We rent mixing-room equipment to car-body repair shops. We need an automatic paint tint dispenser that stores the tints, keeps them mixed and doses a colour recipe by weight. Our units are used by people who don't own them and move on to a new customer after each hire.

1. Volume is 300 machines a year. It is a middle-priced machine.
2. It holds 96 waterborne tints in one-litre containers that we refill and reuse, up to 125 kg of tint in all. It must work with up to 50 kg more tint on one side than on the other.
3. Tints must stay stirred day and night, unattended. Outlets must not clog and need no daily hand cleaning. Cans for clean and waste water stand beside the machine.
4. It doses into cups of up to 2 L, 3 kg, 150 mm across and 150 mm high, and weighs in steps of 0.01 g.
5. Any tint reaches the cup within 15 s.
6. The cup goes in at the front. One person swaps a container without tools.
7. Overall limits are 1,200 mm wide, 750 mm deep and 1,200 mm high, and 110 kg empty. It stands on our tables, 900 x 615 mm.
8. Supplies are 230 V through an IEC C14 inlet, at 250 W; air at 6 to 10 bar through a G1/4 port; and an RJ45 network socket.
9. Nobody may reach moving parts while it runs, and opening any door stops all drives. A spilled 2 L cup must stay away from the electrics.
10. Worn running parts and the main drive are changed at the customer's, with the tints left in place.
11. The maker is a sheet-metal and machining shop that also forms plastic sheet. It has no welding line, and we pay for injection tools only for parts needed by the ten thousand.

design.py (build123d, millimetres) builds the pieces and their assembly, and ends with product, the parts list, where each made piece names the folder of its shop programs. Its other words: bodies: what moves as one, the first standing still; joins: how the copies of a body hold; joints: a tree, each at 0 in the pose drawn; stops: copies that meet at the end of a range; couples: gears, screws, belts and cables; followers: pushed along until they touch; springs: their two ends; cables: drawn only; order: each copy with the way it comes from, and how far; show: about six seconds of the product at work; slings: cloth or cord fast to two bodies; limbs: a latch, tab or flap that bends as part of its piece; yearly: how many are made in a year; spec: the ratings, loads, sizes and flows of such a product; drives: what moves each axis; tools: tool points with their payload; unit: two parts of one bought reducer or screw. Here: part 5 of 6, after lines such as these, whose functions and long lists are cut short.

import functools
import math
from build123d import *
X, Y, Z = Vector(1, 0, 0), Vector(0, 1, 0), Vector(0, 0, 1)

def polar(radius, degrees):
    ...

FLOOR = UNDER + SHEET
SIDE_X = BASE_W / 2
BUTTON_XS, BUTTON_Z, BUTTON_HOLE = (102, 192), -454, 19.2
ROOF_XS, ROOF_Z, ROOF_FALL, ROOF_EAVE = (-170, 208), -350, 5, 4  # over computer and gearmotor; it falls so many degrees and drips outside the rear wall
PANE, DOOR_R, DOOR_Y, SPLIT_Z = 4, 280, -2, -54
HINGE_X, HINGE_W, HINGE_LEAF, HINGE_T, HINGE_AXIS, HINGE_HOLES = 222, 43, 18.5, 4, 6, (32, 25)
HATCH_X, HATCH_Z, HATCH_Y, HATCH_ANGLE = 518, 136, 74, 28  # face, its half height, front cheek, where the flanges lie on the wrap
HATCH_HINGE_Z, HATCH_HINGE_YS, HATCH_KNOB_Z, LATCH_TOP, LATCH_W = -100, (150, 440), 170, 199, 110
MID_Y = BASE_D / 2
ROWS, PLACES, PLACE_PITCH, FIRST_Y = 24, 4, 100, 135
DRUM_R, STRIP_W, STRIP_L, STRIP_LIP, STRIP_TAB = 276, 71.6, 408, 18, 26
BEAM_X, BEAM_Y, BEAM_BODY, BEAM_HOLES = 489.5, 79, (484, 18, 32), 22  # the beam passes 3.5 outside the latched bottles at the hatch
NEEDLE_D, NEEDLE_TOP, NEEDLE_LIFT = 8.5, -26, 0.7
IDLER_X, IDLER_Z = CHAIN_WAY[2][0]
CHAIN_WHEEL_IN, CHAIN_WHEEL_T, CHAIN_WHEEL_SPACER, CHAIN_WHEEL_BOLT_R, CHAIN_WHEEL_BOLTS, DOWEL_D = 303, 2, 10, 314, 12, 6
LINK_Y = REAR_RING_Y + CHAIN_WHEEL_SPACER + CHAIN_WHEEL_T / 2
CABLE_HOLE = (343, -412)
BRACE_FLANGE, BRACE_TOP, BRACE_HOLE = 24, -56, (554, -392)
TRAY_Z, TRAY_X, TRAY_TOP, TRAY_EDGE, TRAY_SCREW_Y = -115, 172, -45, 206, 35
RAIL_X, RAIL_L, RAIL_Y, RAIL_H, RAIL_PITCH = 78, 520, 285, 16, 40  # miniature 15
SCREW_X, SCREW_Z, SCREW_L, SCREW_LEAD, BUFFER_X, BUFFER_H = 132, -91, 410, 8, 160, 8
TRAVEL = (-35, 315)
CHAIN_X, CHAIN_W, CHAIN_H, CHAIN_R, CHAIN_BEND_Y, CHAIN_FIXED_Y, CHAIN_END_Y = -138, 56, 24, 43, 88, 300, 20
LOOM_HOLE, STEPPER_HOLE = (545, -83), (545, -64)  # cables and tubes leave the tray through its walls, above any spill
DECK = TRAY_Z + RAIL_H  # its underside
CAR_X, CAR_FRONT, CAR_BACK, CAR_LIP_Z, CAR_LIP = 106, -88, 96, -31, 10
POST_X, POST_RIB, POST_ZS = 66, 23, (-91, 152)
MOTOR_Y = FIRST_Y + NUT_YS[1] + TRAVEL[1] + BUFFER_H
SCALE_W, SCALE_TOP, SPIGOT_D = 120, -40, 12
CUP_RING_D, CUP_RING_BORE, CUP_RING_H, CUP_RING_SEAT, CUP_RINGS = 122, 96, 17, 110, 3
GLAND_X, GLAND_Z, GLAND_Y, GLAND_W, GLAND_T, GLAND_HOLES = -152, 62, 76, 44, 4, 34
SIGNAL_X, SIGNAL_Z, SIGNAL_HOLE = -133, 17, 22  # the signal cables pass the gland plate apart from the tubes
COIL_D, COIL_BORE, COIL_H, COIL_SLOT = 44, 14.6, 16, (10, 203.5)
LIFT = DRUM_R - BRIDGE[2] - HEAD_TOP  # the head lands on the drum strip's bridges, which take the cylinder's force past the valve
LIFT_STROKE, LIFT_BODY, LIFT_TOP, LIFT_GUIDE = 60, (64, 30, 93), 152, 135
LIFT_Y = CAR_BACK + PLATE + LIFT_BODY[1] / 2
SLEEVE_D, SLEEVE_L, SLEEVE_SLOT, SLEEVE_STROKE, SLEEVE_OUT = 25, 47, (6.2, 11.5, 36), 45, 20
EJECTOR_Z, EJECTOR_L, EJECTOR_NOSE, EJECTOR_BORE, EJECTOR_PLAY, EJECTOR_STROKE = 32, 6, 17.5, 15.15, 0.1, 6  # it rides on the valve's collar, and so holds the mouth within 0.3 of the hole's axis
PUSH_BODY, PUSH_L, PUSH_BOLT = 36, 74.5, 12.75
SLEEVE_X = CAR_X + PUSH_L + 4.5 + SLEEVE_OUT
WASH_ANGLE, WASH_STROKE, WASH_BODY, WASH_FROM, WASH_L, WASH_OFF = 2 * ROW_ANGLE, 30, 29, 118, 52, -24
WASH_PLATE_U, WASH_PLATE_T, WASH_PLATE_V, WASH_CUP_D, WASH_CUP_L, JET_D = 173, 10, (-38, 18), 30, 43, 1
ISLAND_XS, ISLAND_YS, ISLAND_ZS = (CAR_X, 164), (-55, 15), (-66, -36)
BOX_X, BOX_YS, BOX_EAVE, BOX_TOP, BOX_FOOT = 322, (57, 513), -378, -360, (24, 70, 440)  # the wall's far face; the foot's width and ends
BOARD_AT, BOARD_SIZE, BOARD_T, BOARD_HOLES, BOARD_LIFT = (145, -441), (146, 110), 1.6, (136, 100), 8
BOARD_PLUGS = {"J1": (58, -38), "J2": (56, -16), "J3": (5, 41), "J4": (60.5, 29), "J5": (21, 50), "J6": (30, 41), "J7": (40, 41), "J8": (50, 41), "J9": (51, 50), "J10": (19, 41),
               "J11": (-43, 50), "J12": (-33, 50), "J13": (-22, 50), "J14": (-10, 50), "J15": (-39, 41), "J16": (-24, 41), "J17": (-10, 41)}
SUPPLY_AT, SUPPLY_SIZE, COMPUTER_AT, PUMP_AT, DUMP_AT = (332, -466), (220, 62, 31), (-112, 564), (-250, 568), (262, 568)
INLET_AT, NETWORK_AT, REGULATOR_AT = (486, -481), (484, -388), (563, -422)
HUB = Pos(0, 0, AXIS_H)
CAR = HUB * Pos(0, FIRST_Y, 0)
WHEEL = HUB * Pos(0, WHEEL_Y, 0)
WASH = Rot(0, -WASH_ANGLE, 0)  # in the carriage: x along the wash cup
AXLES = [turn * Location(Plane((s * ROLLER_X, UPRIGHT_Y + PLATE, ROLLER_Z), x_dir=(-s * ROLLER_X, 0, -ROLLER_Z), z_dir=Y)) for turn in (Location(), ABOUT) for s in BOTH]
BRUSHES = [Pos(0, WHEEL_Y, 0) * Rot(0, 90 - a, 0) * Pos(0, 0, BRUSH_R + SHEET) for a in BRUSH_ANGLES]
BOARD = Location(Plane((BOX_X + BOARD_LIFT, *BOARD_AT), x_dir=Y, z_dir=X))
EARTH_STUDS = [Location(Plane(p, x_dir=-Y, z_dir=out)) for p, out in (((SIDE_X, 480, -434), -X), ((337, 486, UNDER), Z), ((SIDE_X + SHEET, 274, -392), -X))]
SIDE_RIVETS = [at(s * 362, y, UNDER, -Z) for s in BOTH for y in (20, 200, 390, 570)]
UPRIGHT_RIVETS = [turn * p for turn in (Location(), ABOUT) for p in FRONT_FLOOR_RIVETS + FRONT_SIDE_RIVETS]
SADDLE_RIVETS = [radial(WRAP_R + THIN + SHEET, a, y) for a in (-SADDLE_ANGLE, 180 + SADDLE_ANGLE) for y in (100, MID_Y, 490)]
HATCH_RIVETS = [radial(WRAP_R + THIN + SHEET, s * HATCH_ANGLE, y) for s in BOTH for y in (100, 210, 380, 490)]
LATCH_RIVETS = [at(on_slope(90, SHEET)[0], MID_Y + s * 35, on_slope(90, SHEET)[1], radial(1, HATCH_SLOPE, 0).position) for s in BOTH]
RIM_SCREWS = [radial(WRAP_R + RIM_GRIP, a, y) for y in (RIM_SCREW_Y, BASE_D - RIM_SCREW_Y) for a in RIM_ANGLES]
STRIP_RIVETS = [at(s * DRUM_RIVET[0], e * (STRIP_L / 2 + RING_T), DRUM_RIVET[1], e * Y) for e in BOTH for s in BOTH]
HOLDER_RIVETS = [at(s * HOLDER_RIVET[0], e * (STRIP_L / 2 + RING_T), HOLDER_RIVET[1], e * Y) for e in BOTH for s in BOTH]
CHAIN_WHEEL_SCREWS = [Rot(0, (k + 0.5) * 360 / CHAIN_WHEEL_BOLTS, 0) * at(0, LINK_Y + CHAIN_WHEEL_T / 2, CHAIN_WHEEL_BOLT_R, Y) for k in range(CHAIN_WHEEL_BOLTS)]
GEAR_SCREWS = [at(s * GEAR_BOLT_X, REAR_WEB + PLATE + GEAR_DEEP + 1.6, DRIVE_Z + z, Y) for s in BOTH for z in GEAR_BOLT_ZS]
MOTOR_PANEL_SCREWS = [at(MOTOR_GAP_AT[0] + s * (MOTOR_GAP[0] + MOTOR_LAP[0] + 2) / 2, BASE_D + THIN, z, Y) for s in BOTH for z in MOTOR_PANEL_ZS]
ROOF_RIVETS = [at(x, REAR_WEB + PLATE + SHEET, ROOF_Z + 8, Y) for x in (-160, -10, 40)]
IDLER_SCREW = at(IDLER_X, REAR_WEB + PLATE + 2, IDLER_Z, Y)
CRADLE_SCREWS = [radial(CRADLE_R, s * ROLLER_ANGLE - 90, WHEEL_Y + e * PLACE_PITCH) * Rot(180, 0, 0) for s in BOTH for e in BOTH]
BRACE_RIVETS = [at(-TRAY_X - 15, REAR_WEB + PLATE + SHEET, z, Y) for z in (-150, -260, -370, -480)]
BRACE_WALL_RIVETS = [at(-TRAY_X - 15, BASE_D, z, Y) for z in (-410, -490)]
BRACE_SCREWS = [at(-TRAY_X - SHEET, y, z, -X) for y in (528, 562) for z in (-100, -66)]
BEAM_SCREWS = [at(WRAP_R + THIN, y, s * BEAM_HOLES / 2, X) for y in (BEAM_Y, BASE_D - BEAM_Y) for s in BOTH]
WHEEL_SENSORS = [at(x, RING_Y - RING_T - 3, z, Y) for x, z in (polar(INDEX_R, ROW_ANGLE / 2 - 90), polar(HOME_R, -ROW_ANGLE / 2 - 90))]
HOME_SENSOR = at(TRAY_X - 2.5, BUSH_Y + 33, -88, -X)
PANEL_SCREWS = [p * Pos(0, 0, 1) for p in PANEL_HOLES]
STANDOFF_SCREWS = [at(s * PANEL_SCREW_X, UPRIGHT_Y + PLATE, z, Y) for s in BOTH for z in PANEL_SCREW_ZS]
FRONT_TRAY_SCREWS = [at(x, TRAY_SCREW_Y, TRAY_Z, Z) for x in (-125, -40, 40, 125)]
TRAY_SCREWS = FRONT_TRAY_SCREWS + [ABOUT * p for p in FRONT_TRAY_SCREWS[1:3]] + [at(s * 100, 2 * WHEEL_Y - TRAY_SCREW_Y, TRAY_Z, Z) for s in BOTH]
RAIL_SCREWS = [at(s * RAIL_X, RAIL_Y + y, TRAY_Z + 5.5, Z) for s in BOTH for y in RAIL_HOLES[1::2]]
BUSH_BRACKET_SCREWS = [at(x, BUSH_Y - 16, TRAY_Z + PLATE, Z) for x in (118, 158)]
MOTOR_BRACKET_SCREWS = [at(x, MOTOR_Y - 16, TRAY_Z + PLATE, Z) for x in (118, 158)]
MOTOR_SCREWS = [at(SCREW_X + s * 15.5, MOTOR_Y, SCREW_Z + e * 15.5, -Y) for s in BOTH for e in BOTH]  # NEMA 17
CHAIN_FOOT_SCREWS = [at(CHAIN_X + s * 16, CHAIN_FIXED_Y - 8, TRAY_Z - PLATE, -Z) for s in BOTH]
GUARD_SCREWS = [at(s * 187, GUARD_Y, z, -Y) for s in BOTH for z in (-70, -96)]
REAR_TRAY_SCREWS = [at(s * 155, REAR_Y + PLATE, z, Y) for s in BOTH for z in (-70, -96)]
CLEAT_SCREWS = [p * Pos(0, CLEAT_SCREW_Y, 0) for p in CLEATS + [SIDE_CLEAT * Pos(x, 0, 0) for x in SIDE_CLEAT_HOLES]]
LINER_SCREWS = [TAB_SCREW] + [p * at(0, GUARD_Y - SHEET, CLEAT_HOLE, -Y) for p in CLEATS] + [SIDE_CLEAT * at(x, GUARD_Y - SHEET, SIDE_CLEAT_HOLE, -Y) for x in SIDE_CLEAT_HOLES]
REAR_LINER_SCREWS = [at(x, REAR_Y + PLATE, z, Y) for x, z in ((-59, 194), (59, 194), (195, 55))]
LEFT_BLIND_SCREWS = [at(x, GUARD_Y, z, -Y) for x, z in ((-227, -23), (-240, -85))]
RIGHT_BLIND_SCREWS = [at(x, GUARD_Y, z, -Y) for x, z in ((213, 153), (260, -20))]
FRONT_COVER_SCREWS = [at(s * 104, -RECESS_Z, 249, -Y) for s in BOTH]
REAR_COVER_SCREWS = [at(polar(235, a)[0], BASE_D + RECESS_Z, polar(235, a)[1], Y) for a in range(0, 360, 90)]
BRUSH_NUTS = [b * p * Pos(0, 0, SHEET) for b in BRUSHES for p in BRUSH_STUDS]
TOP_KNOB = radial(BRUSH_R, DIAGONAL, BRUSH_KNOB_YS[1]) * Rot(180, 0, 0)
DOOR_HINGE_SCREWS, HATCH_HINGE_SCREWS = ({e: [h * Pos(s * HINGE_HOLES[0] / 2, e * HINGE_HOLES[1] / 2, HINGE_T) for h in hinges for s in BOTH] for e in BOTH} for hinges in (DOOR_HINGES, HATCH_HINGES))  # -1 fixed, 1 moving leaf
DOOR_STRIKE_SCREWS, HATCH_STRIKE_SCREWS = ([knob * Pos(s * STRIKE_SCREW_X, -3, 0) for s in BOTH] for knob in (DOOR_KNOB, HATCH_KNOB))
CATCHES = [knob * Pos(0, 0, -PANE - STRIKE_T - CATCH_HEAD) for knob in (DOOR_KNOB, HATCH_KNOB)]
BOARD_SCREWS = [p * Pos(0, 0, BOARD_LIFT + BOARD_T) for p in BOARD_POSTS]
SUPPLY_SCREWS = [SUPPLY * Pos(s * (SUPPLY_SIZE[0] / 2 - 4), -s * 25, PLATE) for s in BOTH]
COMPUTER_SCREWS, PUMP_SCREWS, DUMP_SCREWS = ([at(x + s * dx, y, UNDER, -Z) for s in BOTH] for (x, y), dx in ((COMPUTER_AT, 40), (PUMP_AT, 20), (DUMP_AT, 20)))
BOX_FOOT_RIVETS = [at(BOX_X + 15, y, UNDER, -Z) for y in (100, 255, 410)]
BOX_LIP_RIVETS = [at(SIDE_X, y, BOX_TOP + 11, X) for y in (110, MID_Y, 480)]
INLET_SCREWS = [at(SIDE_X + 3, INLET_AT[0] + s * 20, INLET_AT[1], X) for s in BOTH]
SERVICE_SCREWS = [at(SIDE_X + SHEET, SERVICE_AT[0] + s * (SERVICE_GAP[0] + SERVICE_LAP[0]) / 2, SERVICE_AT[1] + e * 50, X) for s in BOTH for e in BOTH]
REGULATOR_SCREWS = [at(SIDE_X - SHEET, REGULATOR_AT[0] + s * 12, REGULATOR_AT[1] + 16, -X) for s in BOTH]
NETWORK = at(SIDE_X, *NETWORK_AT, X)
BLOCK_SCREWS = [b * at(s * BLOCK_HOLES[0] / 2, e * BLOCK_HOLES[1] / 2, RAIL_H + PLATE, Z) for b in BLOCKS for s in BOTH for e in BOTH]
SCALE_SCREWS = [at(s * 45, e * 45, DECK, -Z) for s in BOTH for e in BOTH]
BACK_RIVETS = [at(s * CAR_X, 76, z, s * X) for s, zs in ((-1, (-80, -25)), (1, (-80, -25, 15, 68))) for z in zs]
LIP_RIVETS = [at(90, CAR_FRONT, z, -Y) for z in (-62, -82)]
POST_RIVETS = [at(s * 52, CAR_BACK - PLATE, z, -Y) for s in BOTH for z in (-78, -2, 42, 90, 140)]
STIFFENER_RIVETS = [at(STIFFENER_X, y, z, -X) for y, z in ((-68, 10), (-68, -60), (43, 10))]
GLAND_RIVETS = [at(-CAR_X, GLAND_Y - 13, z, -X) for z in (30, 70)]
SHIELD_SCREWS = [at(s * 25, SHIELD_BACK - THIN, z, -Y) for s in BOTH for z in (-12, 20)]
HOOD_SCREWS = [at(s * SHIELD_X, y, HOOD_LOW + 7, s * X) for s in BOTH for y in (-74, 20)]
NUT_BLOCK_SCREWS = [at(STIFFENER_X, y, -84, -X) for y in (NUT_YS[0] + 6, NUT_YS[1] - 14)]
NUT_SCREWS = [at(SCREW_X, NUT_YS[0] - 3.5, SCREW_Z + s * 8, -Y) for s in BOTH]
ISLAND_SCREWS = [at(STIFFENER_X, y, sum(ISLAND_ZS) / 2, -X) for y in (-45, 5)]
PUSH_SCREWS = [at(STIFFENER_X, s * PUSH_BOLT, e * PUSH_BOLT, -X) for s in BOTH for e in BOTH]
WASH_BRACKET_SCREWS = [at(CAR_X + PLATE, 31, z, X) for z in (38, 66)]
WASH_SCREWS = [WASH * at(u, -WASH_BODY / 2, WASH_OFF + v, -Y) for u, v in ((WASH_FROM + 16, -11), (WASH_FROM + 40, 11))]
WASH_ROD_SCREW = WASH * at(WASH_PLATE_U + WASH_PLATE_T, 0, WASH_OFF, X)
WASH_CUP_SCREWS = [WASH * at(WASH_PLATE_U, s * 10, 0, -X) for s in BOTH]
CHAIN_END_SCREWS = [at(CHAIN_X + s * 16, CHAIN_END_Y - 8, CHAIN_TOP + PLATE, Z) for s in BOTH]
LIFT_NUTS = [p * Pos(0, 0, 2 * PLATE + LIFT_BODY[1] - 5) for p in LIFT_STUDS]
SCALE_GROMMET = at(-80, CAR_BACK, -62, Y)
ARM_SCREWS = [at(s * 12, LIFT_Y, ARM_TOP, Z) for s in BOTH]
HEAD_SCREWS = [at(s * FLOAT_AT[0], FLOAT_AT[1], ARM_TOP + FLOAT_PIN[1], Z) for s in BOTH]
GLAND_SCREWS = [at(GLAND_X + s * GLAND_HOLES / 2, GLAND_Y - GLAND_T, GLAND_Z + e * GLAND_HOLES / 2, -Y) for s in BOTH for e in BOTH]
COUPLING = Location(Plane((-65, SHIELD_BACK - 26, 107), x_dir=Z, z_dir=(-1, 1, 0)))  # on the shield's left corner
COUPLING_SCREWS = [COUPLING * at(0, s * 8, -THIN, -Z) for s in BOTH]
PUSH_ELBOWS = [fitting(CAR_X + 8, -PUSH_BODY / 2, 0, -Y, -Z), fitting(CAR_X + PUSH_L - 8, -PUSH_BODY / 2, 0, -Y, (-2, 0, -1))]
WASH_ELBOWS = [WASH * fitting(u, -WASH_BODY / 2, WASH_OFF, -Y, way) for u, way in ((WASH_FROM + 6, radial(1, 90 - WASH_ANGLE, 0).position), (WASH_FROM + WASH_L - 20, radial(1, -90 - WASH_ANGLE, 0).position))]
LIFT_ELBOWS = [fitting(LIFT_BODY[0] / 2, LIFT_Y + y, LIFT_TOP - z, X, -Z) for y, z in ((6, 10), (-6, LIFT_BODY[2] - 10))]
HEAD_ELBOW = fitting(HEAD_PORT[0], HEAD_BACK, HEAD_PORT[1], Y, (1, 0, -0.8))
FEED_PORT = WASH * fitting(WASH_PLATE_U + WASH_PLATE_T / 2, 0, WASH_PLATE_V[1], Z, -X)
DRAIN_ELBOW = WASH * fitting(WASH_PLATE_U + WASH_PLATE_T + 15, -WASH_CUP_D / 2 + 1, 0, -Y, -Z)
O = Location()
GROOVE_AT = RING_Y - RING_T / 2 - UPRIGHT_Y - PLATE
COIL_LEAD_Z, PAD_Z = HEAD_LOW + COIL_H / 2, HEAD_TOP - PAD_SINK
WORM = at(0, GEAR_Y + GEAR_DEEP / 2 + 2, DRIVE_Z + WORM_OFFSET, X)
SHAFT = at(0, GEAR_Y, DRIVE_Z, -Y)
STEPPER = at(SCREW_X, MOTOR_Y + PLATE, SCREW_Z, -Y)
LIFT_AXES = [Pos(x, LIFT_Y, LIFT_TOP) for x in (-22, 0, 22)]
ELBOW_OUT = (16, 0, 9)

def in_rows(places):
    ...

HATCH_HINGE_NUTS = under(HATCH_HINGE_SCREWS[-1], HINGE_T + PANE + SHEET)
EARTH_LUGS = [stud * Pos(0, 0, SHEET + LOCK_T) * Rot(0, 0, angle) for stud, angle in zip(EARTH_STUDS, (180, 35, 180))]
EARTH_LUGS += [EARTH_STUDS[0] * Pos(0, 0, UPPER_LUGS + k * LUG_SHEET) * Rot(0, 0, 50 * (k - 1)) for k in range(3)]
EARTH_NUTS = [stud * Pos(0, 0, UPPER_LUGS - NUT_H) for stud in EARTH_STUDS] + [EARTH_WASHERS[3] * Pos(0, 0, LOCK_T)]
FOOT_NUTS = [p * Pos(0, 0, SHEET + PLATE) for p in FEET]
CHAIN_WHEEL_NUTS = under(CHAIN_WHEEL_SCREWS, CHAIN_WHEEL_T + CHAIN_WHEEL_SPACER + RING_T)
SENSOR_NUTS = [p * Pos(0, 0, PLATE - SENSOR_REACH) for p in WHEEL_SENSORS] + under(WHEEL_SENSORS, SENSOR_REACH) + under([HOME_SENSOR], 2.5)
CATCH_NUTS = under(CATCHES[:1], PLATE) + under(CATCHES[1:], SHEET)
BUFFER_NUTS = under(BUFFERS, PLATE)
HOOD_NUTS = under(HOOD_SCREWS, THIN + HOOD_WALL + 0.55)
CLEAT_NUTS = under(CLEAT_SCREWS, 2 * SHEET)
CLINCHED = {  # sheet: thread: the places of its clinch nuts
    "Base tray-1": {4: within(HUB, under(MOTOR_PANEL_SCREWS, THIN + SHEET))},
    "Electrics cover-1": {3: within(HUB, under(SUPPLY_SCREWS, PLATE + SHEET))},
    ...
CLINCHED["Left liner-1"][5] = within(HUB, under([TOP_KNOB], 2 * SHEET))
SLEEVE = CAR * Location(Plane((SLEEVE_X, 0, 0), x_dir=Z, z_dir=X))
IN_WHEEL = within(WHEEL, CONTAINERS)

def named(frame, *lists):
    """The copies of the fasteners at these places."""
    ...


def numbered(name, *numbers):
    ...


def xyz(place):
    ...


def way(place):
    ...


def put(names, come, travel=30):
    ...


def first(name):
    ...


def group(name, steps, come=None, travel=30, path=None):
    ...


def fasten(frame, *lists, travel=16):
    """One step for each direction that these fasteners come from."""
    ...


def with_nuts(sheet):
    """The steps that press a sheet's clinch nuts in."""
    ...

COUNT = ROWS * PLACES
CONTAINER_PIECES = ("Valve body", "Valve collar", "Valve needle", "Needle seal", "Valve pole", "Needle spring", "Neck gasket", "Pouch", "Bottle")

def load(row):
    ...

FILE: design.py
def rollers(*numbers):
    """Each on two bearings and a spacer, on a shoulder screw through the upright."""
    steps = []
    for n in numbers:
        out = -Vector(way(AXLES[n - 1]))
        pairs = [put([f"Bearing inner ring-{b}", f"Bearing outer ring-{b}"], out, 20) for b in (2 * n, 2 * n - 1)]
        steps += [put(f"Axle washer-{n}", out, 6), put(f"Roller screw-{n}", out, 46), put(f"Axle spacer-{n}", -out, 42), *group(f"roller {n}", [first(ROLLERS[n - 1]), *pairs, put(f"Bore circlip-{n}", out, 6)], -out, 42)]
    return steps


def strike(k, out):
    return [put(f"Strike plate-{k}", -out), put(f"Catch actuator-{k}", -out, 16), put(f"Knob-{k}", out)]


def earth(k):
    """The first lead on an earth stud."""
    out = way(EARTH_STUDS[k - 1])
    return [put(f"Earth lock washer-{k}", out, 16), put(f"Earth lug-{k}", out, 16), *fasten(HUB, [EARTH_NUTS[k - 1]])]


def liner(name, cleats, screws):
    """It gets its cleats on the bench, and slides in through the guard."""
    return group(name[:-2].lower(), [*with_nuts(name), put(cleats, -Y), *fasten(HUB, CLEAT_SCREWS[screws]), *fasten(HUB, CLEAT_NUTS[screws])], -Y, 590)


def hinge(k, out):
    return put([f"Fixed leaf-{k}", f"Moving leaf-{k}"], out)


WASH_WAY = Plane(WASH).x_dir
ROLLERS = numbered("Front roller", 2) + numbered("Rear roller", 2)
ORDER = [
    *with_nuts("Base tray-1"), put("Earth stud-2", -Z, 18), *earth(2), put("Left side-1", Z, 170),
    *group("right side", [*with_nuts("Right side-1"), put("Earth stud-1", X, 18), *earth(1), *[put(name, -X, 12) for name in [*numbered("Earth lug", 4, 5, 6), "Earth lock washer-4"]], *fasten(HUB, EARTH_NUTS[3:])], Z, 170),
    *fasten(HUB, SIDE_RIVETS),
    put(numbered("Bulkhead union", 2), Y), put(numbered("Union nut", 2), -Y, 15),
    put("Filter regulator-1", X), *fasten(HUB, REGULATOR_SCREWS), put(["Mains inlet-1", "Network socket-1"], X), put("Socket nut-1", -X), *fasten(HUB, INLET_SCREWS),
    put(["Computer-1", "Wash pump-1", "Dump valve-1"], Z, 200), *fasten(HUB, COMPUTER_SCREWS, PUMP_SCREWS, DUMP_SCREWS),
    *group("electrics cover", [*with_nuts("Electrics cover-1"), put(numbered("Board post", 4), -X)], path=[[-40, 0, 0], [0, 0, 220]]), *fasten(HUB, BOX_FOOT_RIVETS, BOX_LIP_RIVETS),
    *group("frame", [
        *with_nuts("Front upright-1"), put("Frame grommet-1", Y), put(numbered("Sensor", 2), -Y), *fasten(HUB, SENSOR_NUTS[:4], travel=22), put(numbered("Panel standoff", 4), -Y), *fasten(HUB, STANDOFF_SCREWS),
        *rollers(1, 2), put(numbered("Roller axle", 2), Y, 20), put("Cradle-1", Z, 420), *fasten(HUB, CRADLE_SCREWS),
        *group("rear upright", [*with_nuts("Rear upright-1"), put("Frame grommet-2", Y), *rollers(3, 4),
                                *group("idler", [first("Idler stud-1"), put(["Idler sprocket-1", "Idler inner ring-1"], -Y), put("Shaft circlip-1", -Y, 6)], -Y), put("Idler washer-1", Y), *fasten(HUB, [IDLER_SCREW]),
                                *group("brace", [first("Brace-1"), put("Brace grommet-1", X)], Y, 80), put("Drip roof-1", Y), *fasten(HUB, BRACE_RIVETS, ROOF_RIVETS)], Y, 20)], Z, 220),
    *fasten(HUB, UPRIGHT_RIVETS, BRACE_WALL_RIVETS), put(numbered("Foot", 4), -Z), *fasten(HUB, FOOT_NUTS), put(numbered("Jog button", 2), -Y, 35), {"put": numbered("Button nut", 2), "path": [[0, 32, 0], [0, 0, 120], [0, -80, 0]]},
    *group("wheel", [first("Front ring-1"), put(numbered("Drum strip", ROWS) + numbered("Holder strip", ROWS), Y),
                     *group("rear ring", [first("Rear ring-1"), put(numbered("Wheel spacer", CHAIN_WHEEL_BOLTS), Y), put("Chain wheel-1", Y), put(numbered("Spring pin", 2), Y), *fasten(HUB, CHAIN_WHEEL_SCREWS, CHAIN_WHEEL_NUTS, travel=24)], Y),
                     *fasten(WHEEL, in_rows(STRIP_RIVETS + HOLDER_RIVETS)),
                     *[step for row in range(ROWS) if row != ROWS // 4 for step in load(row)]], Z, 950),
    *group("gearmotor", [{"put": ["Worm gearbox-1", "Gearbox shaft-1", "Wheel motor-1", "Wheel brake-1", "Wheel encoder-1"]}, put("Key-1", Z, 8), put("Sprocket-1", -Y), put("Set screw-1", Z, 10)], Y, 100),
    put(numbered("Washer", 4), Y), *fasten(HUB, GEAR_SCREWS, travel=70),  # through the base's rear wall, the way that it is changed
    {"put": ["Drive chain-1"], "in_place": "threaded"},  # the idler is then pushed up its slot, and its screw tightened
    put("Motor panel-1", Y), *fasten(HUB, MOTOR_PANEL_SCREWS),
    *group("hub", [
        *with_nuts("Hub tray-1"), put("Keyhole stud-1", Z, 6), put("Scale grommet-2", X, 6), put(numbered("Tray dam", 2), Z, 4), put(["Rail-1", "Rail block-1", "Rail block-2"], Z), put(["Rail-2", "Rail block-3", "Rail block-4"], Z),
        put(named(HUB, RAIL_SCREWS), Z, 16) | {"aside": {name: [0, RAIL_PITCH, 0] for name in numbered("Rail block", 1, 3)}},
        put("Sensor-3", X), *fasten(HUB, SENSOR_NUTS[4:], travel=40),
        *group("screw drive", [{"put": ["Stepper motor-1", "Lead screw-1"]}, put("Motor bracket-1", -Y, SCREW_L + 5), *fasten(HUB, MOTOR_SCREWS), put("Buffer-2", -Y), *fasten(HUB, BUFFER_NUTS[1:])], Z, 60), *fasten(HUB, MOTOR_BRACKET_SCREWS),
        put("Nut block-1", -Y, 200), put("Lead nut-1", -Y, 200), *fasten(CAR, NUT_SCREWS),
        *group("bush bracket", [first("Bush bracket-1"), put(["Screw bush-1", "Buffer-1"], Y), *fasten(HUB, BUFFER_NUTS[:1])], path=[[0, -16, 0], [0, 0, 60]]), *fasten(HUB, BUSH_BRACKET_SCREWS),
        put(["Cable chain-1", "Chain bracket-1"], Z, 120), *fasten(HUB, CHAIN_FOOT_SCREWS),
        *group("carriage", [
            *with_nuts("Carriage-1"), *fasten(CAR, LIP_RIVETS), put("Wall stiffener-1", -X), *fasten(CAR, STIFFENER_RIVETS),
            *group("back plate", [first("Back plate-1"), put(numbered("Clinch stud", 4), -Y, 36), put("Scale grommet-1", Y), *group("lift post", with_nuts("Lift post-1"), Y, 40), *fasten(CAR, POST_RIVETS),
                                  *group("gland plate", [*with_nuts("Gland plate-1"), put(["Gland-1", "Signal grommet-1", *numbered("Spare port", 4)], -Y), put(numbered("Port nut", 4), Y), *fasten(CAR, GLAND_SCREWS)], -X), *fasten(CAR, GLAND_RIVETS),
                                  *group("lift", [{"put": ["Lift cylinder-1", "Lift slide-1"]}, *fasten(CAR, LIFT_ELBOWS)], Y, 36), *fasten(CAR, LIFT_NUTS)], Y, 60), *fasten(CAR, BACK_RIVETS),
            put("Lift arm-1", Z), *fasten(CAR, ARM_SCREWS), put("Slide pad-1", Z),
            *group("head", [first("Dosing head-1"), put("Dosing coil-1", -Z, 40), put(["Seal pad-1", *numbered("Float bush", 2)], Z), *fasten(CAR, [HEAD_ELBOW])], Z, 40),
            put(numbered("Thrust washer", 2), Z), *fasten(CAR, HEAD_SCREWS, travel=28),
            put("Valve island-1", X), put(["Push cylinder-1", "Push rod-1"], X), *fasten(CAR, ISLAND_SCREWS, PUSH_SCREWS), *fasten(CAR, PUSH_ELBOWS),
            *group("sleeve", [first("Sleeve-1"), put("Sleeve bush-1", -X, 4), put("Sleeve stud-1", X, 56), put("Thrust washer-3", -X, 10)], X), put("Ejector spring-1", X, 46), put("Ejector-1", X), put("Snap ring-1", X, 10),
            *group("wash bracket", with_nuts("Wash bracket-1"), X, 80), *fasten(CAR, WASH_BRACKET_SCREWS),
            *group("washer", [{"put": ["Wash cylinder-1", "Wash rod-1"]},
                              *group("wash cup", [first("Wash cup-1"), put("Wash seal-1", -WASH_WAY), put("Wash plate-1", -WASH_WAY), *fasten(CAR, WASH_CUP_SCREWS, [DRAIN_ELBOW]), put("Feed valve-1", way(FEED_PORT))], WASH_WAY),
                              *fasten(CAR, [WASH_ROD_SCREW], WASH_ELBOWS)], -Y, 60), *fasten(CAR, WASH_SCREWS, travel=36)], Z, 60),
        *fasten(CAR, BLOCK_SCREWS, NUT_BLOCK_SCREWS, CHAIN_END_SCREWS),
        {"put": ["Scale-1"], "path": [[0, 0, 80], [0, -220, 0]]}, *fasten(CAR, SCALE_SCREWS, travel=9), put(numbered("Blanking plug", 4), -Z, 6),
        *group("shield", [first("Shield-1"), put("Coil coupling-1", way(COUPLING)), *fasten(CAR, COUPLING_SCREWS), put("Hood-1", Z), *fasten(CAR, HOOD_SCREWS), *fasten(CAR, HOOD_NUTS)], -Y, 220), *fasten(CAR, SHIELD_SCREWS),
        {"put": ["Drip tray-1"], "path": [[0, 0, 23], [0, -220, 0]]}, {"put": ["Pan-1"], "path": [[0, 0, 20], [0, -200, 0]]}, *[{"put": [name], "path": [[0, 0, 6], [0, -200, 0]]} for name in numbered("Cup ring", CUP_RINGS)],
    ], path=[[0, 0, 5], [0, -620, 0]]),
    {"put": named(HUB, FRONT_TRAY_SCREWS), "path": [[0, 0, 26], [0, -80, 0]]}, *fasten(HUB, TRAY_SCREWS[4:], BRACE_SCREWS), put("Hub grommet-1", -X), put("Drain spigot-1", -Z, 6),
    *group("brushes", [first("Brush bracket-1"), *[put(f"Brush-{k}", way(b)) for k, b in enumerate(BRUSHES, 1)], *fasten(HUB, BRUSH_NUTS)], -Y, 500), put("Star knob-1", Z, 8),
    *group("guard", [*with_nuts("Guard plate-1"), *group("left blind", with_nuts("Left blind-1"), Y), *group("right blind", with_nuts("Right blind-1"), Y),
                      put("Safety catch-1", -Y), *fasten(HUB, LEFT_BLIND_SCREWS, RIGHT_BLIND_SCREWS), *fasten(HUB, CATCH_NUTS[:1], travel=26)], -Y),
    *fasten(HUB, GUARD_SCREWS),
    *group("rear plate", with_nuts("Rear plate-1"), Y), *fasten(HUB, REAR_TRAY_SCREWS),
    *liner("Left liner-1", ["Liner cleat-1"], slice(1)), *liner("Roof liner-1", numbered("Liner cleat", 2, 3), slice(1, 3)), *liner("Side liner-1", ["Side cleat-1"], slice(3, 5)),
    *fasten(HUB, LINER_SCREWS, REAR_LINER_SCREWS), put("Star knob-2", way(TOP_KNOB), 8),
    *group("wrap", with_nuts("Wrap-1"), -Y, 560), *fasten(HUB, SADDLE_RIVETS),
    {"put": ["Beam sensor-1"], "path": [[-5, 0, 0], [0, -90, 0]]}, {"put": ["Reflector-1"], "path": [[-5, 0, 0], [0, 90, 0]]}, *fasten(HUB, BEAM_SCREWS),
    put(["Control board-1", "Power supply-1"], X, 60), *fasten(HUB, BOARD_SCREWS, SUPPLY_SCREWS),  # through the service opening, the way that they are changed
    *group("service panel", [first("Service panel-1"), put("Earth stud-3", X, 18), *earth(3)], X), *fasten(HUB, SERVICE_SCREWS),
    put("Front cover-1", -Y, 80), put("Rear cover-1", Y, 80), *fasten(HUB, FRONT_COVER_SCREWS, REAR_COVER_SCREWS, RIM_SCREWS),
    *load(ROWS // 4),
    *group("hatch", [first("Hatch housing-1"), *group("latch", [first("Latch box-1"), put("Safety catch-2", X), *fasten(HUB, CATCH_NUTS[1:], travel=26)], X, 90), *fasten(HUB, LATCH_RIVETS), put("Hatch sill-1", X),
                     *group("hatch door", [first("Hatch door-1"), *strike(2, X), hinge(3, X), hinge(4, X), put(numbered("Hinge plate", 3, 4), -X), *fasten(HUB, HATCH_STRIKE_SCREWS, HATCH_HINGE_SCREWS[1])], X),
                     *fasten(HUB, HATCH_HINGE_SCREWS[-1]), *fasten(HUB, HATCH_HINGE_NUTS)], X, 100),
    *fasten(HUB, HATCH_RIVETS),
    put(numbered("Hinge spacer", 2), -Y), put("Lower panel-1", -Y), put(numbered("Panel washer", 4), -Y), *fasten(HUB, PANEL_SCREWS),
    *group("door", [first("Door-1"), hinge(1, -Y), hinge(2, -Y), put(numbered("Hinge plate", 2), Y), *strike(1, -Y), *fasten(HUB, DOOR_STRIKE_SCREWS, DOOR_HINGE_SCREWS[1])], -Y, 50),
    *fasten(HUB, DOOR_HINGE_SCREWS[-1], travel=24),
]

NEEDLE = ["Valve needle-1", "Needle seal-1"]
BODIES = {
    "frame": ["Base tray-1"],
    "wheel": ["Front ring-1", "Rear ring-1", "Chain wheel-1", *numbered("Wheel spacer", CHAIN_WHEEL_BOLTS), *numbered("Spring pin", 2), *named(HUB, CHAIN_WHEEL_SCREWS, CHAIN_WHEEL_NUTS),
              *numbered("Drum strip", ROWS), *numbered("Holder strip", ROWS), *named(WHEEL, in_rows(STRIP_RIVETS + HOLDER_RIVETS)),
              *[name for piece in CONTAINER_PIECES for name in numbered(piece, COUNT) if name not in NEEDLE]],
    "needle": NEEDLE,
    "sprocket": ["Gearbox shaft-1", "Key-1", "Sprocket-1", "Set screw-1"],
    "idler": ["Idler sprocket-1"],
    **{f"roller {k}": [name, f"Bore circlip-{k}", *numbered("Bearing outer ring", 2 * k - 1, 2 * k)] for k, name in enumerate(ROLLERS, 1)},
    "screw": ["Lead screw-1"],
    "carriage": ["Carriage-1", "Wall stiffener-1", *numbered("Rail block", 4), "Lead nut-1", "Nut block-1", "Chain bracket-1", "Back plate-1", "Lift post-1", *numbered("Clinch stud", 4), "Scale grommet-1",
                 "Gland plate-1", "Gland-1", "Signal grommet-1", *numbered("Spare port", 4), *numbered("Port nut", 4), "Scale-1", "Drip tray-1", "Pan-1", *numbered("Cup ring", CUP_RINGS), "Shield-1", "Hood-1", "Coil coupling-1",
                 "Valve island-1", "Lift cylinder-1", "Push cylinder-1", "Wash bracket-1", "Wash cylinder-1", *numbered("Throttle", 6),
                 *[name for sheet in ("Carriage-1", "Wash bracket-1", "Lift post-1", "Gland plate-1") for name in named(O, *CLINCHED[sheet].values())],
                 *named(CAR, BLOCK_SCREWS, SCALE_SCREWS, BACK_RIVETS, GLAND_RIVETS, LIP_RIVETS, POST_RIVETS, STIFFENER_RIVETS, SHIELD_SCREWS, GLAND_SCREWS, HOOD_SCREWS, HOOD_NUTS, NUT_BLOCK_SCREWS, NUT_SCREWS,
                        ISLAND_SCREWS, PUSH_SCREWS, WASH_BRACKET_SCREWS, WASH_SCREWS, CHAIN_END_SCREWS, LIFT_NUTS, COUPLING_SCREWS)],
    "head": ["Lift slide-1", "Lift arm-1", "Slide pad-1", "Dosing head-1", "Dosing coil-1", "Seal pad-1", *numbered("Float bush", 2), *numbered("Thrust washer", 2), *named(CAR, ARM_SCREWS, HEAD_SCREWS, [HEAD_ELBOW])],
    "sleeve": ["Push rod-1", "Sleeve-1", "Sleeve stud-1", "Sleeve bush-1", "Thrust washer-3", "Ejector spring-1", "Snap ring-1"],
    "ejector": ["Ejector-1"],
    "wash cup": ["Wash rod-1", "Wash plate-1", "Wash cup-1", "Wash seal-1", "Feed valve-1", *named(CAR, WASH_CUP_SCREWS, [WASH_ROD_SCREW, DRAIN_ELBOW])],
    "door": ["Door-1", "Strike plate-1", "Catch actuator-1", "Knob-1", *numbered("Moving leaf", 1, 2), *numbered("Hinge plate", 1, 2), *named(HUB, DOOR_STRIKE_SCREWS, DOOR_HINGE_SCREWS[1])],
    "hatch": ["Hatch door-1", "Strike plate-2", "Catch actuator-2", "Knob-2", *numbered("Moving leaf", 3, 4), *numbered("Hinge plate", 3, 4), *named(HUB, HATCH_STRIKE_SCREWS, HATCH_HINGE_SCREWS[1])],
}

JOINS = [
    *[[f"{piece}-{k}", f"Valve body-{k}", how] for k in range(1, COUNT + 1) for piece, how in (("Valve collar", "crimp"), ("Valve pole", "press"), ("Neck gasket", "press"), ("Pouch", "press"))],
    *[[f"Needle seal-{k}", f"Valve needle-{k}", "overmould"] for k in range(1, COUNT + 1)],
    *[[f"Valve body-{k + 1}", f"Drum strip-{k // PLACES + 1}", "snap"] for k in range(COUNT)],
    *[[f"Bearing outer ring-{k + 1}", ROLLERS[k // 2], "press"] for k in range(8)],
    *[[name, sheet, "press"] for sheet, nuts in CLINCHED.items() for name in named(O, *nuts.values())],
    *[[name, "Electrics cover-1", "press"] for name in numbered("Board post", 4)],
    *[[f"Earth stud-{k}", sheet, "press"] for k, sheet in enumerate(("Right side-1", "Base tray-1", "Service panel-1"), 1)],
    *[[name, plate, "press"] for name in numbered("Spring pin", 2) for plate in ("Rear ring-1", "Chain wheel-1")],
    *[[name, "Back plate-1", "press"] for name in numbered("Clinch stud", 4)],
    ["Screw bush-1", "Bush bracket-1", "snap"], ["Keyhole stud-1", "Hub tray-1", "press"], *[[name, "Hub tray-1", "glue"] for name in numbered("Tray dam", 2)],
    *[[name, plate, "stake"] for plate, end in (("Front ring-1", slice(2)), ("Rear ring-1", slice(2, 4))) for name in named(WHEEL, in_rows(STRIP_RIVETS[end] + HOLDER_RIVETS[end]))],
    ["Cable chain-1", "Chain bracket-1", "snap"], ["Dosing coil-1", "Dosing head-1", "glue"], ["Seal pad-1", "Dosing head-1", "press"],
    ["Drip tray-1", "Scale-1", "rests"], ["Pan-1", "Scale-1", "rests"], ["Cup ring-1", "Pan-1", "rests"], *[[f"Cup ring-{k + 1}", f"Cup ring-{k}", "rests"] for k in range(1, CUP_RINGS)],
]
AT_HATCH = ROWS // 4 * PLACES + 1  # the container in front of the sleeve
SLEEVE_BACK = {"sleeve": -SLEEVE_OUT}
JOINTS = [
    {"name": "wheel", "type": "hinge", "on": "frame", "moves": "wheel", "at": xyz(WHEEL), "axis": [0, 1, 0], "after": SLEEVE_BACK},
    {"name": "sprocket", "type": "hinge", "on": "frame", "moves": "sprocket", "at": xyz(HUB * SHAFT), "axis": [0, 1, 0]},
    {"name": "idler", "type": "hinge", "on": "frame", "moves": "idler", "at": xyz(HUB * Pos(IDLER_X, LINK_Y, IDLER_Z)), "axis": [0, 1, 0]},
    *[{"name": f"roller {k}", "type": "hinge", "on": "frame", "moves": f"roller {k}", "at": xyz(HUB * p * Pos(0, 0, GROOVE_AT)), "axis": [0, 1, 0]} for k, p in enumerate(AXLES, 1)],
    {"name": "carriage", "type": "slide", "on": "frame", "moves": "carriage", "at": xyz(CAR * Pos(0, 0, DECK)), "axis": [0, 1, 0], "range": list(TRAVEL), "after": SLEEVE_BACK},
    {"name": "screw", "type": "hinge", "on": "frame", "moves": "screw", "at": xyz(HUB * STEPPER), "axis": [0, 1, 0]},
    {"name": "head", "type": "slide", "on": "carriage", "moves": "head", "at": xyz(CAR * LIFT_AXES[1]), "axis": [0, 0, 1], "range": [0, LIFT]},
    {"name": "sleeve", "type": "slide", "on": "carriage", "moves": "sleeve", "at": xyz(SLEEVE), "axis": [1, 0, 0], "range": [-SLEEVE_OUT, DRUM_R - SLEEVE_X - SLEEVE_L]},  # it stops on the drum strip
    {"name": "ejector", "type": "slide", "on": "sleeve", "moves": "ejector", "at": xyz(SLEEVE * Pos(0, 0, EJECTOR_Z)), "axis": [1, 0, 0], "range": [-EJECTOR_STROKE, 0]},
    {"name": "wash cup", "type": "slide", "on": "carriage", "moves": "wash cup", "at": xyz(CAR * WASH * Pos(WASH_PLATE_U, 0, WASH_OFF)), "axis": xyz(WASH_WAY), "range": [0, WASH_STROKE]},
    {"name": "needle", "type": "slide", "on": "wheel", "moves": "needle", "at": xyz(IN_WHEEL[0] * Pos(0, 0, NEEDLE_TOP)), "axis": [0, 0, 1], "range": [0, NEEDLE_LIFT]},  # the head's coil lifts it, through the wall of the stem
    {"name": "door", "type": "hinge", "on": "frame", "moves": "door", "at": xyz(HUB * Pos(0, DOOR_Y - HINGE_AXIS, SPLIT_Z)), "axis": [1, 0, 0], "range": [0, 172.5], "holds_by": ["Fixed leaf-1", "Moving leaf-1"]},
    {"name": "hatch", "type": "hinge", "on": "frame", "moves": "hatch", "at": xyz(HUB * Pos(HATCH_X + PANE + HINGE_AXIS, MID_Y, HATCH_HINGE_Z)), "axis": [0, 1, 0], "range": [0, 178], "holds_by": ["Fixed leaf-3", "Moving leaf-3"]},
]

# ---------------------------------------------------------------- cables and tubes
def on(body, *points):
    """Corners of a cable, on a body and in that body's frame."""
    frame = HUB if body == "frame" else CAR
    return [(body, frame.position + (p.position if isinstance(p, Location) else Vector(p))) for p in points]


def cable(d, finish, *runs):
    """Straight runs between the corners, which are rounded to three diameters."""
    route = [corner for run in runs for corner in run]
    ways = [(b - a).normalized() for (_, a), (_, b) in zip(route, route[1:])]
    through = [(*route[0], ways[0])]
    for (body, corner), come, go in zip(route[1:], ways, ways[1:]):
        reach = 3.1 * d * math.tan(math.radians(come.get_angle(go)) / 2)
        through += [(body, corner - come * reach, come), (body, corner + go * reach, go)] if reach > 0.2 else [(body, corner, go)]
    return {"d": d, "finish": finish, "through": [[body, xyz(p), xyz(w)] for body, p, w in [*through, (*route[-1], ways[-1])]]}


def plug(name, x, shift=0):
    """From a connector of the control board, square to it as far as x."""
    _, y, z = (BOARD * Pos(*BOARD_PLUGS[name], 0)).position
    return [(BOX_X + BOARD_LIFT + BOARD_T, y + shift, z), (x, y + shift, z)]


def to_rear(lane, up_to):
    """Over the supply, through the rear upright, and up behind it."""
    u, v = polar(9.5, 40 * lane) if lane else (0, 0)
    x, z = CABLE_HOLE[0] + u, CABLE_HOLE[1] + v
    return [(x, 440, z), (x, 543 - v / 2, z), (300 + u, 543 - v / 2, up_to)]


def from_board(name, lane, up_to):
    way_out, x = to_rear(lane, up_to), 360 + lane / 2
    return [*plug(name, x), (x, 250, way_out[0][2]), *way_out]


def to_front(name, lane):
    """Through the front upright, and along it toward the middle."""
    u, v = polar(7, 60 * lane) if lane else (0, 0)
    x, z = CABLE_HOLE[0] + u, CABLE_HOLE[1] + v
    return [*plug(name, 354 + lane), (x, 74, z), (x, 30 + v / 2, z), (310, 30 + v / 2, z)]


def to_carriage(lane):
    """Up beside the brace, through the hub tray's wall, along the cable chain, and through the gland plate."""
    u, v = polar(7.5, 180 - (0, 60, -60, 120, -120, 180)[lane])
    x, low, bend = CHAIN_X + 7 * (lane - 2.5), TRAY_Z + CHAIN_H / 2, CHAIN_BEND_Y - FIRST_Y
    y, z, riser = LOOM_HOLE[0] + u, LOOM_HOLE[1] + v, -TRAY_X - 40 - v
    gate_x, gate_z = (SIGNAL_X + u / 2, SIGNAL_Z + v / 2) if lane in (0, 4) else (GLAND_X + u, GLAND_Z + v)
    loop = [(x, bend - out, low + CHAIN_R + up) for up, out in (polar(CHAIN_R / math.cos(math.pi / 12), a) for a in range(165, 0, -30))]
    return [*on("frame", (riser, y, -340), (riser, y, z), (x + 16, y, z), (x, 480, low), (x, CHAIN_FIXED_Y, low)),
            *on("carriage", *loop, (x, 42, low + 2 * CHAIN_R), (gate_x, 52, gate_z), (gate_x, 114, gate_z))]


def mouth(elbow, lead=0):
    return elbow * Pos(ELBOW_OUT[0] + lead, 0, ELBOW_OUT[2])


def across(z, x):
    """Behind the lift post, from the left to x."""
    return [(-90, CROSS_Y, z), (x, CROSS_Y, z)]


def through_brace(lane, to=-TRAY_X - 40):
    """From the dry side to the pump's; a drip from above falls off at the bend."""
    u, v = polar(7, 72 * lane)
    return [(x, BRACE_HOLE[0] + u, BRACE_HOLE[1] + v) for x in (-TRAY_X + 16, to)]


def under_roof(y, z, to=-100):
    return [(ROOF_XS[1] + 12, y, z), (to, y, z)]


def lug(k, lead=0):
    return EARTH_LUGS[k - 1] * Pos(15 + lead, 0, 2.2)


def to_island(x, z):
    """From behind into the valve island."""
    return [(x, 52, z), (x, ISLAND_YS[1], z)]


def round_hub(radius, y, *angles):
    return [(polar(radius, a)[0], y, polar(radius, a)[1]) for a in angles]


WIRE, GREY_WIRE, BLUE_TUBE, YELLOW_TUBE, WHITE_TUBE = "black rubber", "grey plastic", "#2f7fe0 plastic", "#d9b81c plastic", "#dfe6dc plastic"
MAINS_Y, LOW_VOLT_Y = (SUPPLY_AT[0] + s * (SUPPLY_SIZE[0] / 2 - 10) for s in (1, -1))  # the supply's terminals
TERMINAL_X, INLET_X = BOX_X + 14, SIDE_X - 24
WORM_Y, WORM_Z = WORM.position.Y, WORM.position.Z
CROSS_Y, ISLAND_TOP = CAR_BACK + POST_RIB + 4.5, ISLAND_ZS[1]
DRAIN_U, DRAIN_V = 158, -50
PUMP_TOP, COMPUTER_TOP = FLOOR + 48, FLOOR + 75

# Supply rails
#   230 V: mains inlet with its switch and 4 A fuse in the live core -> power supply. Earth goes to the stud beside the inlet, and from there to supply, floor and service panel.
#   24 V 14.6 A: power supply -> J1; all loads at their peaks take 9.4 A. Three fuses beside J1 share it out: F1 7.5 A to the motor, F3 3 A to 24 V safe, F4 2 A to the relays and the 5 V regulator (0.1 A).
#     Behind F4, F6 1 A feeds the computer (J9, 0.4 A with the scale), F5 0.5 A all sensors (0.1 A), and F2 0.2 A the catches.
#   24 V motor and 24 V safe: each from its fuse through its own poles of the force-guided relays K1 and K2 in series. Each relay's coil lies behind its own contact in the door's and in the hatch's catch (J15, J16).
#     Either relay cuts all drives, closes the brake and vents the air; what an overhauling wheel feeds back stays on the motor rail, where D2 clamps it.
#     The controller reads the catches and both relays' break contacts, and switches neither on again until both have dropped out. K1 closes first and charges the motor's driver through 220 ohm.
# On 24 V motor: wheel motor, 80 W at 80%: 4.2 A rated and 6.3 A at its peak, by its own driver, J2 (supply, speed, direction; 1.5 mm2); encoder J3, 5 V
# On 24 V safe: stepper 1.2 A a phase, 0.6 A from the rail: driver module A1, J4; behind F7 0.5 A the valve island, 4 x 0.04 A: Q2 to Q5, J5; behind F8 1.25 A the dosing coil, 1 A for 50 ms and then chopped to 0.5 A: Q6, J6;
#   behind F9 1 A the brake, 0.3 A: Q1, through the motor's cable, the wash pump, 0.25 A: Q7, J7, and the dump valve, 0.1 A: J8
# Inputs: the six cylinder switches and the island's pressure switch J5, home sensor J10, jog buttons J11 and J12, row and zero sensors J13 and J14, and the light barrier J17,
#   which holds the wheel while a container at the hatch stands out. The computer speaks RS-232 with the board (J9, U3) and the scale, and takes the network.
# Air: filter regulator -> dump valve -> valve island -> throttles and cylinders, and dosing head. Wash water: union -> pump -> feed valve -> wash cup -> the pump's second head -> union.
# The ties that hold the looms to the frame and the carriage are left out
CABLES = [
    *[cable(2.5, colour, on("frame", (INLET_X, y, z), (TERMINAL_X, y, z), (TERMINAL_X, MAINS_Y, z))) for colour, y, z in (("brown plastic", 478, -480), ("blue plastic", 486, -470))],
    cable(2.5, "green plastic", on("frame", (INLET_X, 494, -492), (338, 494, -492), (338, 506, -462), (352, 507, -434), lug(1, 12), lug(1))),
    cable(2.5, "green plastic", on("frame", lug(5), lug(5, 10), (TERMINAL_X, 450, -458), (TERMINAL_X, MAINS_Y, -458))),
    cable(2.5, "green plastic", on("frame", lug(4), lug(4, 12), (360, 460, -490), lug(2, 14), lug(2))),
    cable(2.5, "green plastic", on("frame", lug(6), lug(6, 14), (368, 430, -420), (368, 390, -490), (368, 340, -490), (368, 320, -392), lug(3, 10), lug(3))),  # with slack to lay the panel aside
    *[cable(3, colour, on("frame", (TERMINAL_X + 5, LOW_VOLT_Y, z), (TERMINAL_X + 5, LOW_VOLT_Y - 10, z), (360, LOW_VOLT_Y - 12, z), *plug("J1", 360, 2.5 * s)[::-1])) for colour, z, s in (("red plastic", -458, -1), ("black plastic", -468, 1))],
    cable(8, WIRE, on("frame", *from_board("J2", 0, WORM_Z + 36), (140, WORM_Y, WORM_Z + 36))),
    cable(3, WIRE, on("frame", (140, WORM_Y - 10, WORM_Z + 38), (170, WORM_Y - 10, WORM_Z + 38), (170, WORM_Y - 10, WORM_Z + 25))),
    cable(4, GREY_WIRE, on("frame", *from_board("J3", 4, WORM_Z), (204, WORM_Y, WORM_Z))),
    cable(5, WIRE, on("frame", *from_board("J4", 1, -372), (222, STEPPER_HOLE[0], -300), (222, STEPPER_HOLE[0], -130), (196, STEPPER_HOLE[0], -110), (196, *STEPPER_HOLE), (80, *STEPPER_HOLE), (80, MOTOR_Y + 44, SCREW_Z), (SCREW_X - 27, MOTOR_Y + 44, SCREW_Z))),
    cable(6, WIRE, on("frame", *from_board("J5", 5, -380), *under_roof(534, -378), *through_brace(3)), to_carriage(0), on("carriage", *across(-8, 116), *to_island(116, -58))),
    cable(4, "#cfe3c4 plastic", on("frame", *from_board("J6", 3, -388), *under_roof(542, -374), *through_brace(2, -TRAY_X - 46)), to_carriage(3),
          on("carriage", (-136, 104, 98), (-108, 86, 122), (-96, 80, 156), COUPLING * Pos(49, 0, 10), COUPLING * Pos(30, 0, 10))),
    cable(3, WIRE, on("carriage", COUPLING * Pos(-26, 0, 10), COUPLING * Pos(-32, 0, 10)),
          on("head", COUPLING * Pos(-102, 0, 10), (-56, 88, 5), (-56, 88, 170), (-34, 78, COIL_LEAD_Z), (0, 62, COIL_LEAD_Z), (0, COIL_D / 2, COIL_LEAD_Z))),
    cable(4, WIRE, on("frame", *from_board("J7", 6, -370), *under_roof(549, -370), *through_brace(4, PUMP_AT[0] + 40), (PUMP_AT[0] + 40, PUMP_AT[1], -440), (PUMP_AT[0] + 40, PUMP_AT[1], FLOOR + 35.5))),
    cable(3, WIRE, on("frame", *from_board("J8", 7, -430), (DUMP_AT[0] + 15, DUMP_AT[1], -436), (DUMP_AT[0] + 15, DUMP_AT[1], FLOOR + 52))),
    cable(5, WIRE, on("frame", *from_board("J9", 2, -376), *under_roof(COMPUTER_AT[1], -376, COMPUTER_AT[0] + 30), (COMPUTER_AT[0] + 30, COMPUTER_AT[1], COMPUTER_TOP))),
    cable(5, GREY_WIRE, on("frame", NETWORK * Pos(0, 0, -24), (333, *NETWORK_AT), (333, 380, -392), (340, 374, -425), (352, 404, -418), *to_rear(9, -366), *under_roof(COMPUTER_AT[1], -366, COMPUTER_AT[0]), (*COMPUTER_AT, COMPUTER_TOP))),
    cable(4, WIRE, on("frame", (COMPUTER_AT[0] - 30, COMPUTER_AT[1], COMPUTER_TOP), (COMPUTER_AT[0] - 30, BRACE_HOLE[0] + 7, BRACE_HOLE[1]), *through_brace(0, -TRAY_X - 34)), to_carriage(4), on("carriage", SCALE_GROMMET * Pos(0, 0, 22), SCALE_GROMMET * Pos(0, 0, -14), (-47, SCALE_W / 2, -62))),
    cable(3, GREY_WIRE, on("frame", *from_board("J10", 8, -360), (226, 534, -320), (182, 534, -220), (182, 548, -140), (182, 548, -88), (182, 215, -88), (220, 190, -88), (220, HOME_SENSOR.position.Y, -88), HOME_SENSOR * Pos(0, 0, -38))),
    *[cable(3, WIRE, on("frame", *to_front(name, lane), (x + 24, 44, BUTTON_Z + 16 * k), (x, 44, BUTTON_Z), (x, 30, BUTTON_Z))) for name, lane, x, k in zip(("J11", "J12"), (4, 5), BUTTON_XS, (2, 0))],
    *[cable(3, GREY_WIRE, on("frame", *to_front(name, lane), s * Pos(0, 0, -52), s * Pos(0, 0, -38))) for name, lane, s in zip(("J13", "J14"), (3, 0), WHEEL_SENSORS)],
    cable(4, WIRE, on("frame", *to_front("J15", 2), *round_hub(262, 46, *range(-30, 91, 15)), CATCHES[0] * Pos(0, 0, -24))),
    cable(4, WIRE, on("frame", *to_front("J16", 1), (296, 34, -360), *round_hub(440, 44, -30, -10, 10), (465, 58, 165), (465, 96, 165), (474, 130, HATCH_KNOB_Z), (474, MID_Y, HATCH_KNOB_Z), CATCHES[1] * Pos(0, 0, -24))),
    cable(3, GREY_WIRE, on("frame", *to_front("J17", 6), (302, 38, -360), *round_hub(450, 44, -30, -10), (BEAM_X, 50, 0), (BEAM_X, BEAM_Y - 11, 0))),
    # the two switches of each cylinder
    cable(2.5, GREY_WIRE, on("carriage", (130, -16, 7.2), (130, -38, 7.2), (130, -38, ISLAND_TOP))),
    cable(2.5, GREY_WIRE, on("carriage", (160, 5, -PUSH_BODY / 2), (160, 5, ISLAND_TOP))),
    *[cable(2.5, GREY_WIRE, on("carriage", WASH * Pos(u, 0, WASH_OFF + WASH_BODY / 2), WASH * Pos(u, 0, 2), (110, y + 10, z), (110, y, ISLAND_TOP))) for u, y, z in ((132, -46, 66), (156, -52, 88))],
    *[cable(2.5, GREY_WIRE, on("carriage", (-LIFT_BODY[0] / 2, LIFT_Y, z), (x, LIFT_Y, z), (x, CROSS_Y, low), (160, CROSS_Y, low), *to_island(160, end))) for z, x, low, end in ((80, -44, -16, -42), (134, -52, -20, -48))],
    # air
    cable(6, BLUE_TUBE, on("frame", (SIDE_X - 12, *REGULATOR_AT), (330, *REGULATOR_AT), (330, DUMP_AT[1], FLOOR + 15), (DUMP_AT[0] + 40, DUMP_AT[1], FLOOR + 15))),
    cable(6, BLUE_TUBE, on("frame", (DUMP_AT[0] - 14, DUMP_AT[1], FLOOR + 42), (DUMP_AT[0] - 14, 576, -372), *under_roof(576, -372), *through_brace(1)), to_carriage(5), on("carriage", *across(0, 152), *to_island(152, -58))),
    cable(4, YELLOW_TUBE, on("carriage", mouth(PUSH_ELBOWS[0]), mouth(PUSH_ELBOWS[0], 20))),
    cable(4, WHITE_TUBE, on("carriage", mouth(PUSH_ELBOWS[1]), mouth(PUSH_ELBOWS[1], 37), (125, -27, ISLAND_TOP))),
    cable(4, YELLOW_TUBE, on("carriage", mouth(WASH_ELBOWS[0]), mouth(WASH_ELBOWS[0], 75), (104, 20, 134), (112, 72, 134), (112, 72, -44), (112, ISLAND_YS[1], -44))),
    cable(4, BLUE_TUBE, on("carriage", mouth(WASH_ELBOWS[1]), mouth(WASH_ELBOWS[1], 14), (142, -44, 0), (142, -44, ISLAND_TOP))),
    *[cable(4, colour, on("carriage", mouth(elbow), mouth(elbow, drop), (52, CROSS_Y, z), (x, CROSS_Y, z), *to_island(x, -44))) for colour, elbow, drop, x, z in zip((YELLOW_TUBE, BLUE_TUBE), LIFT_ELBOWS, (66, 8), (124, 134), (36, 26))],
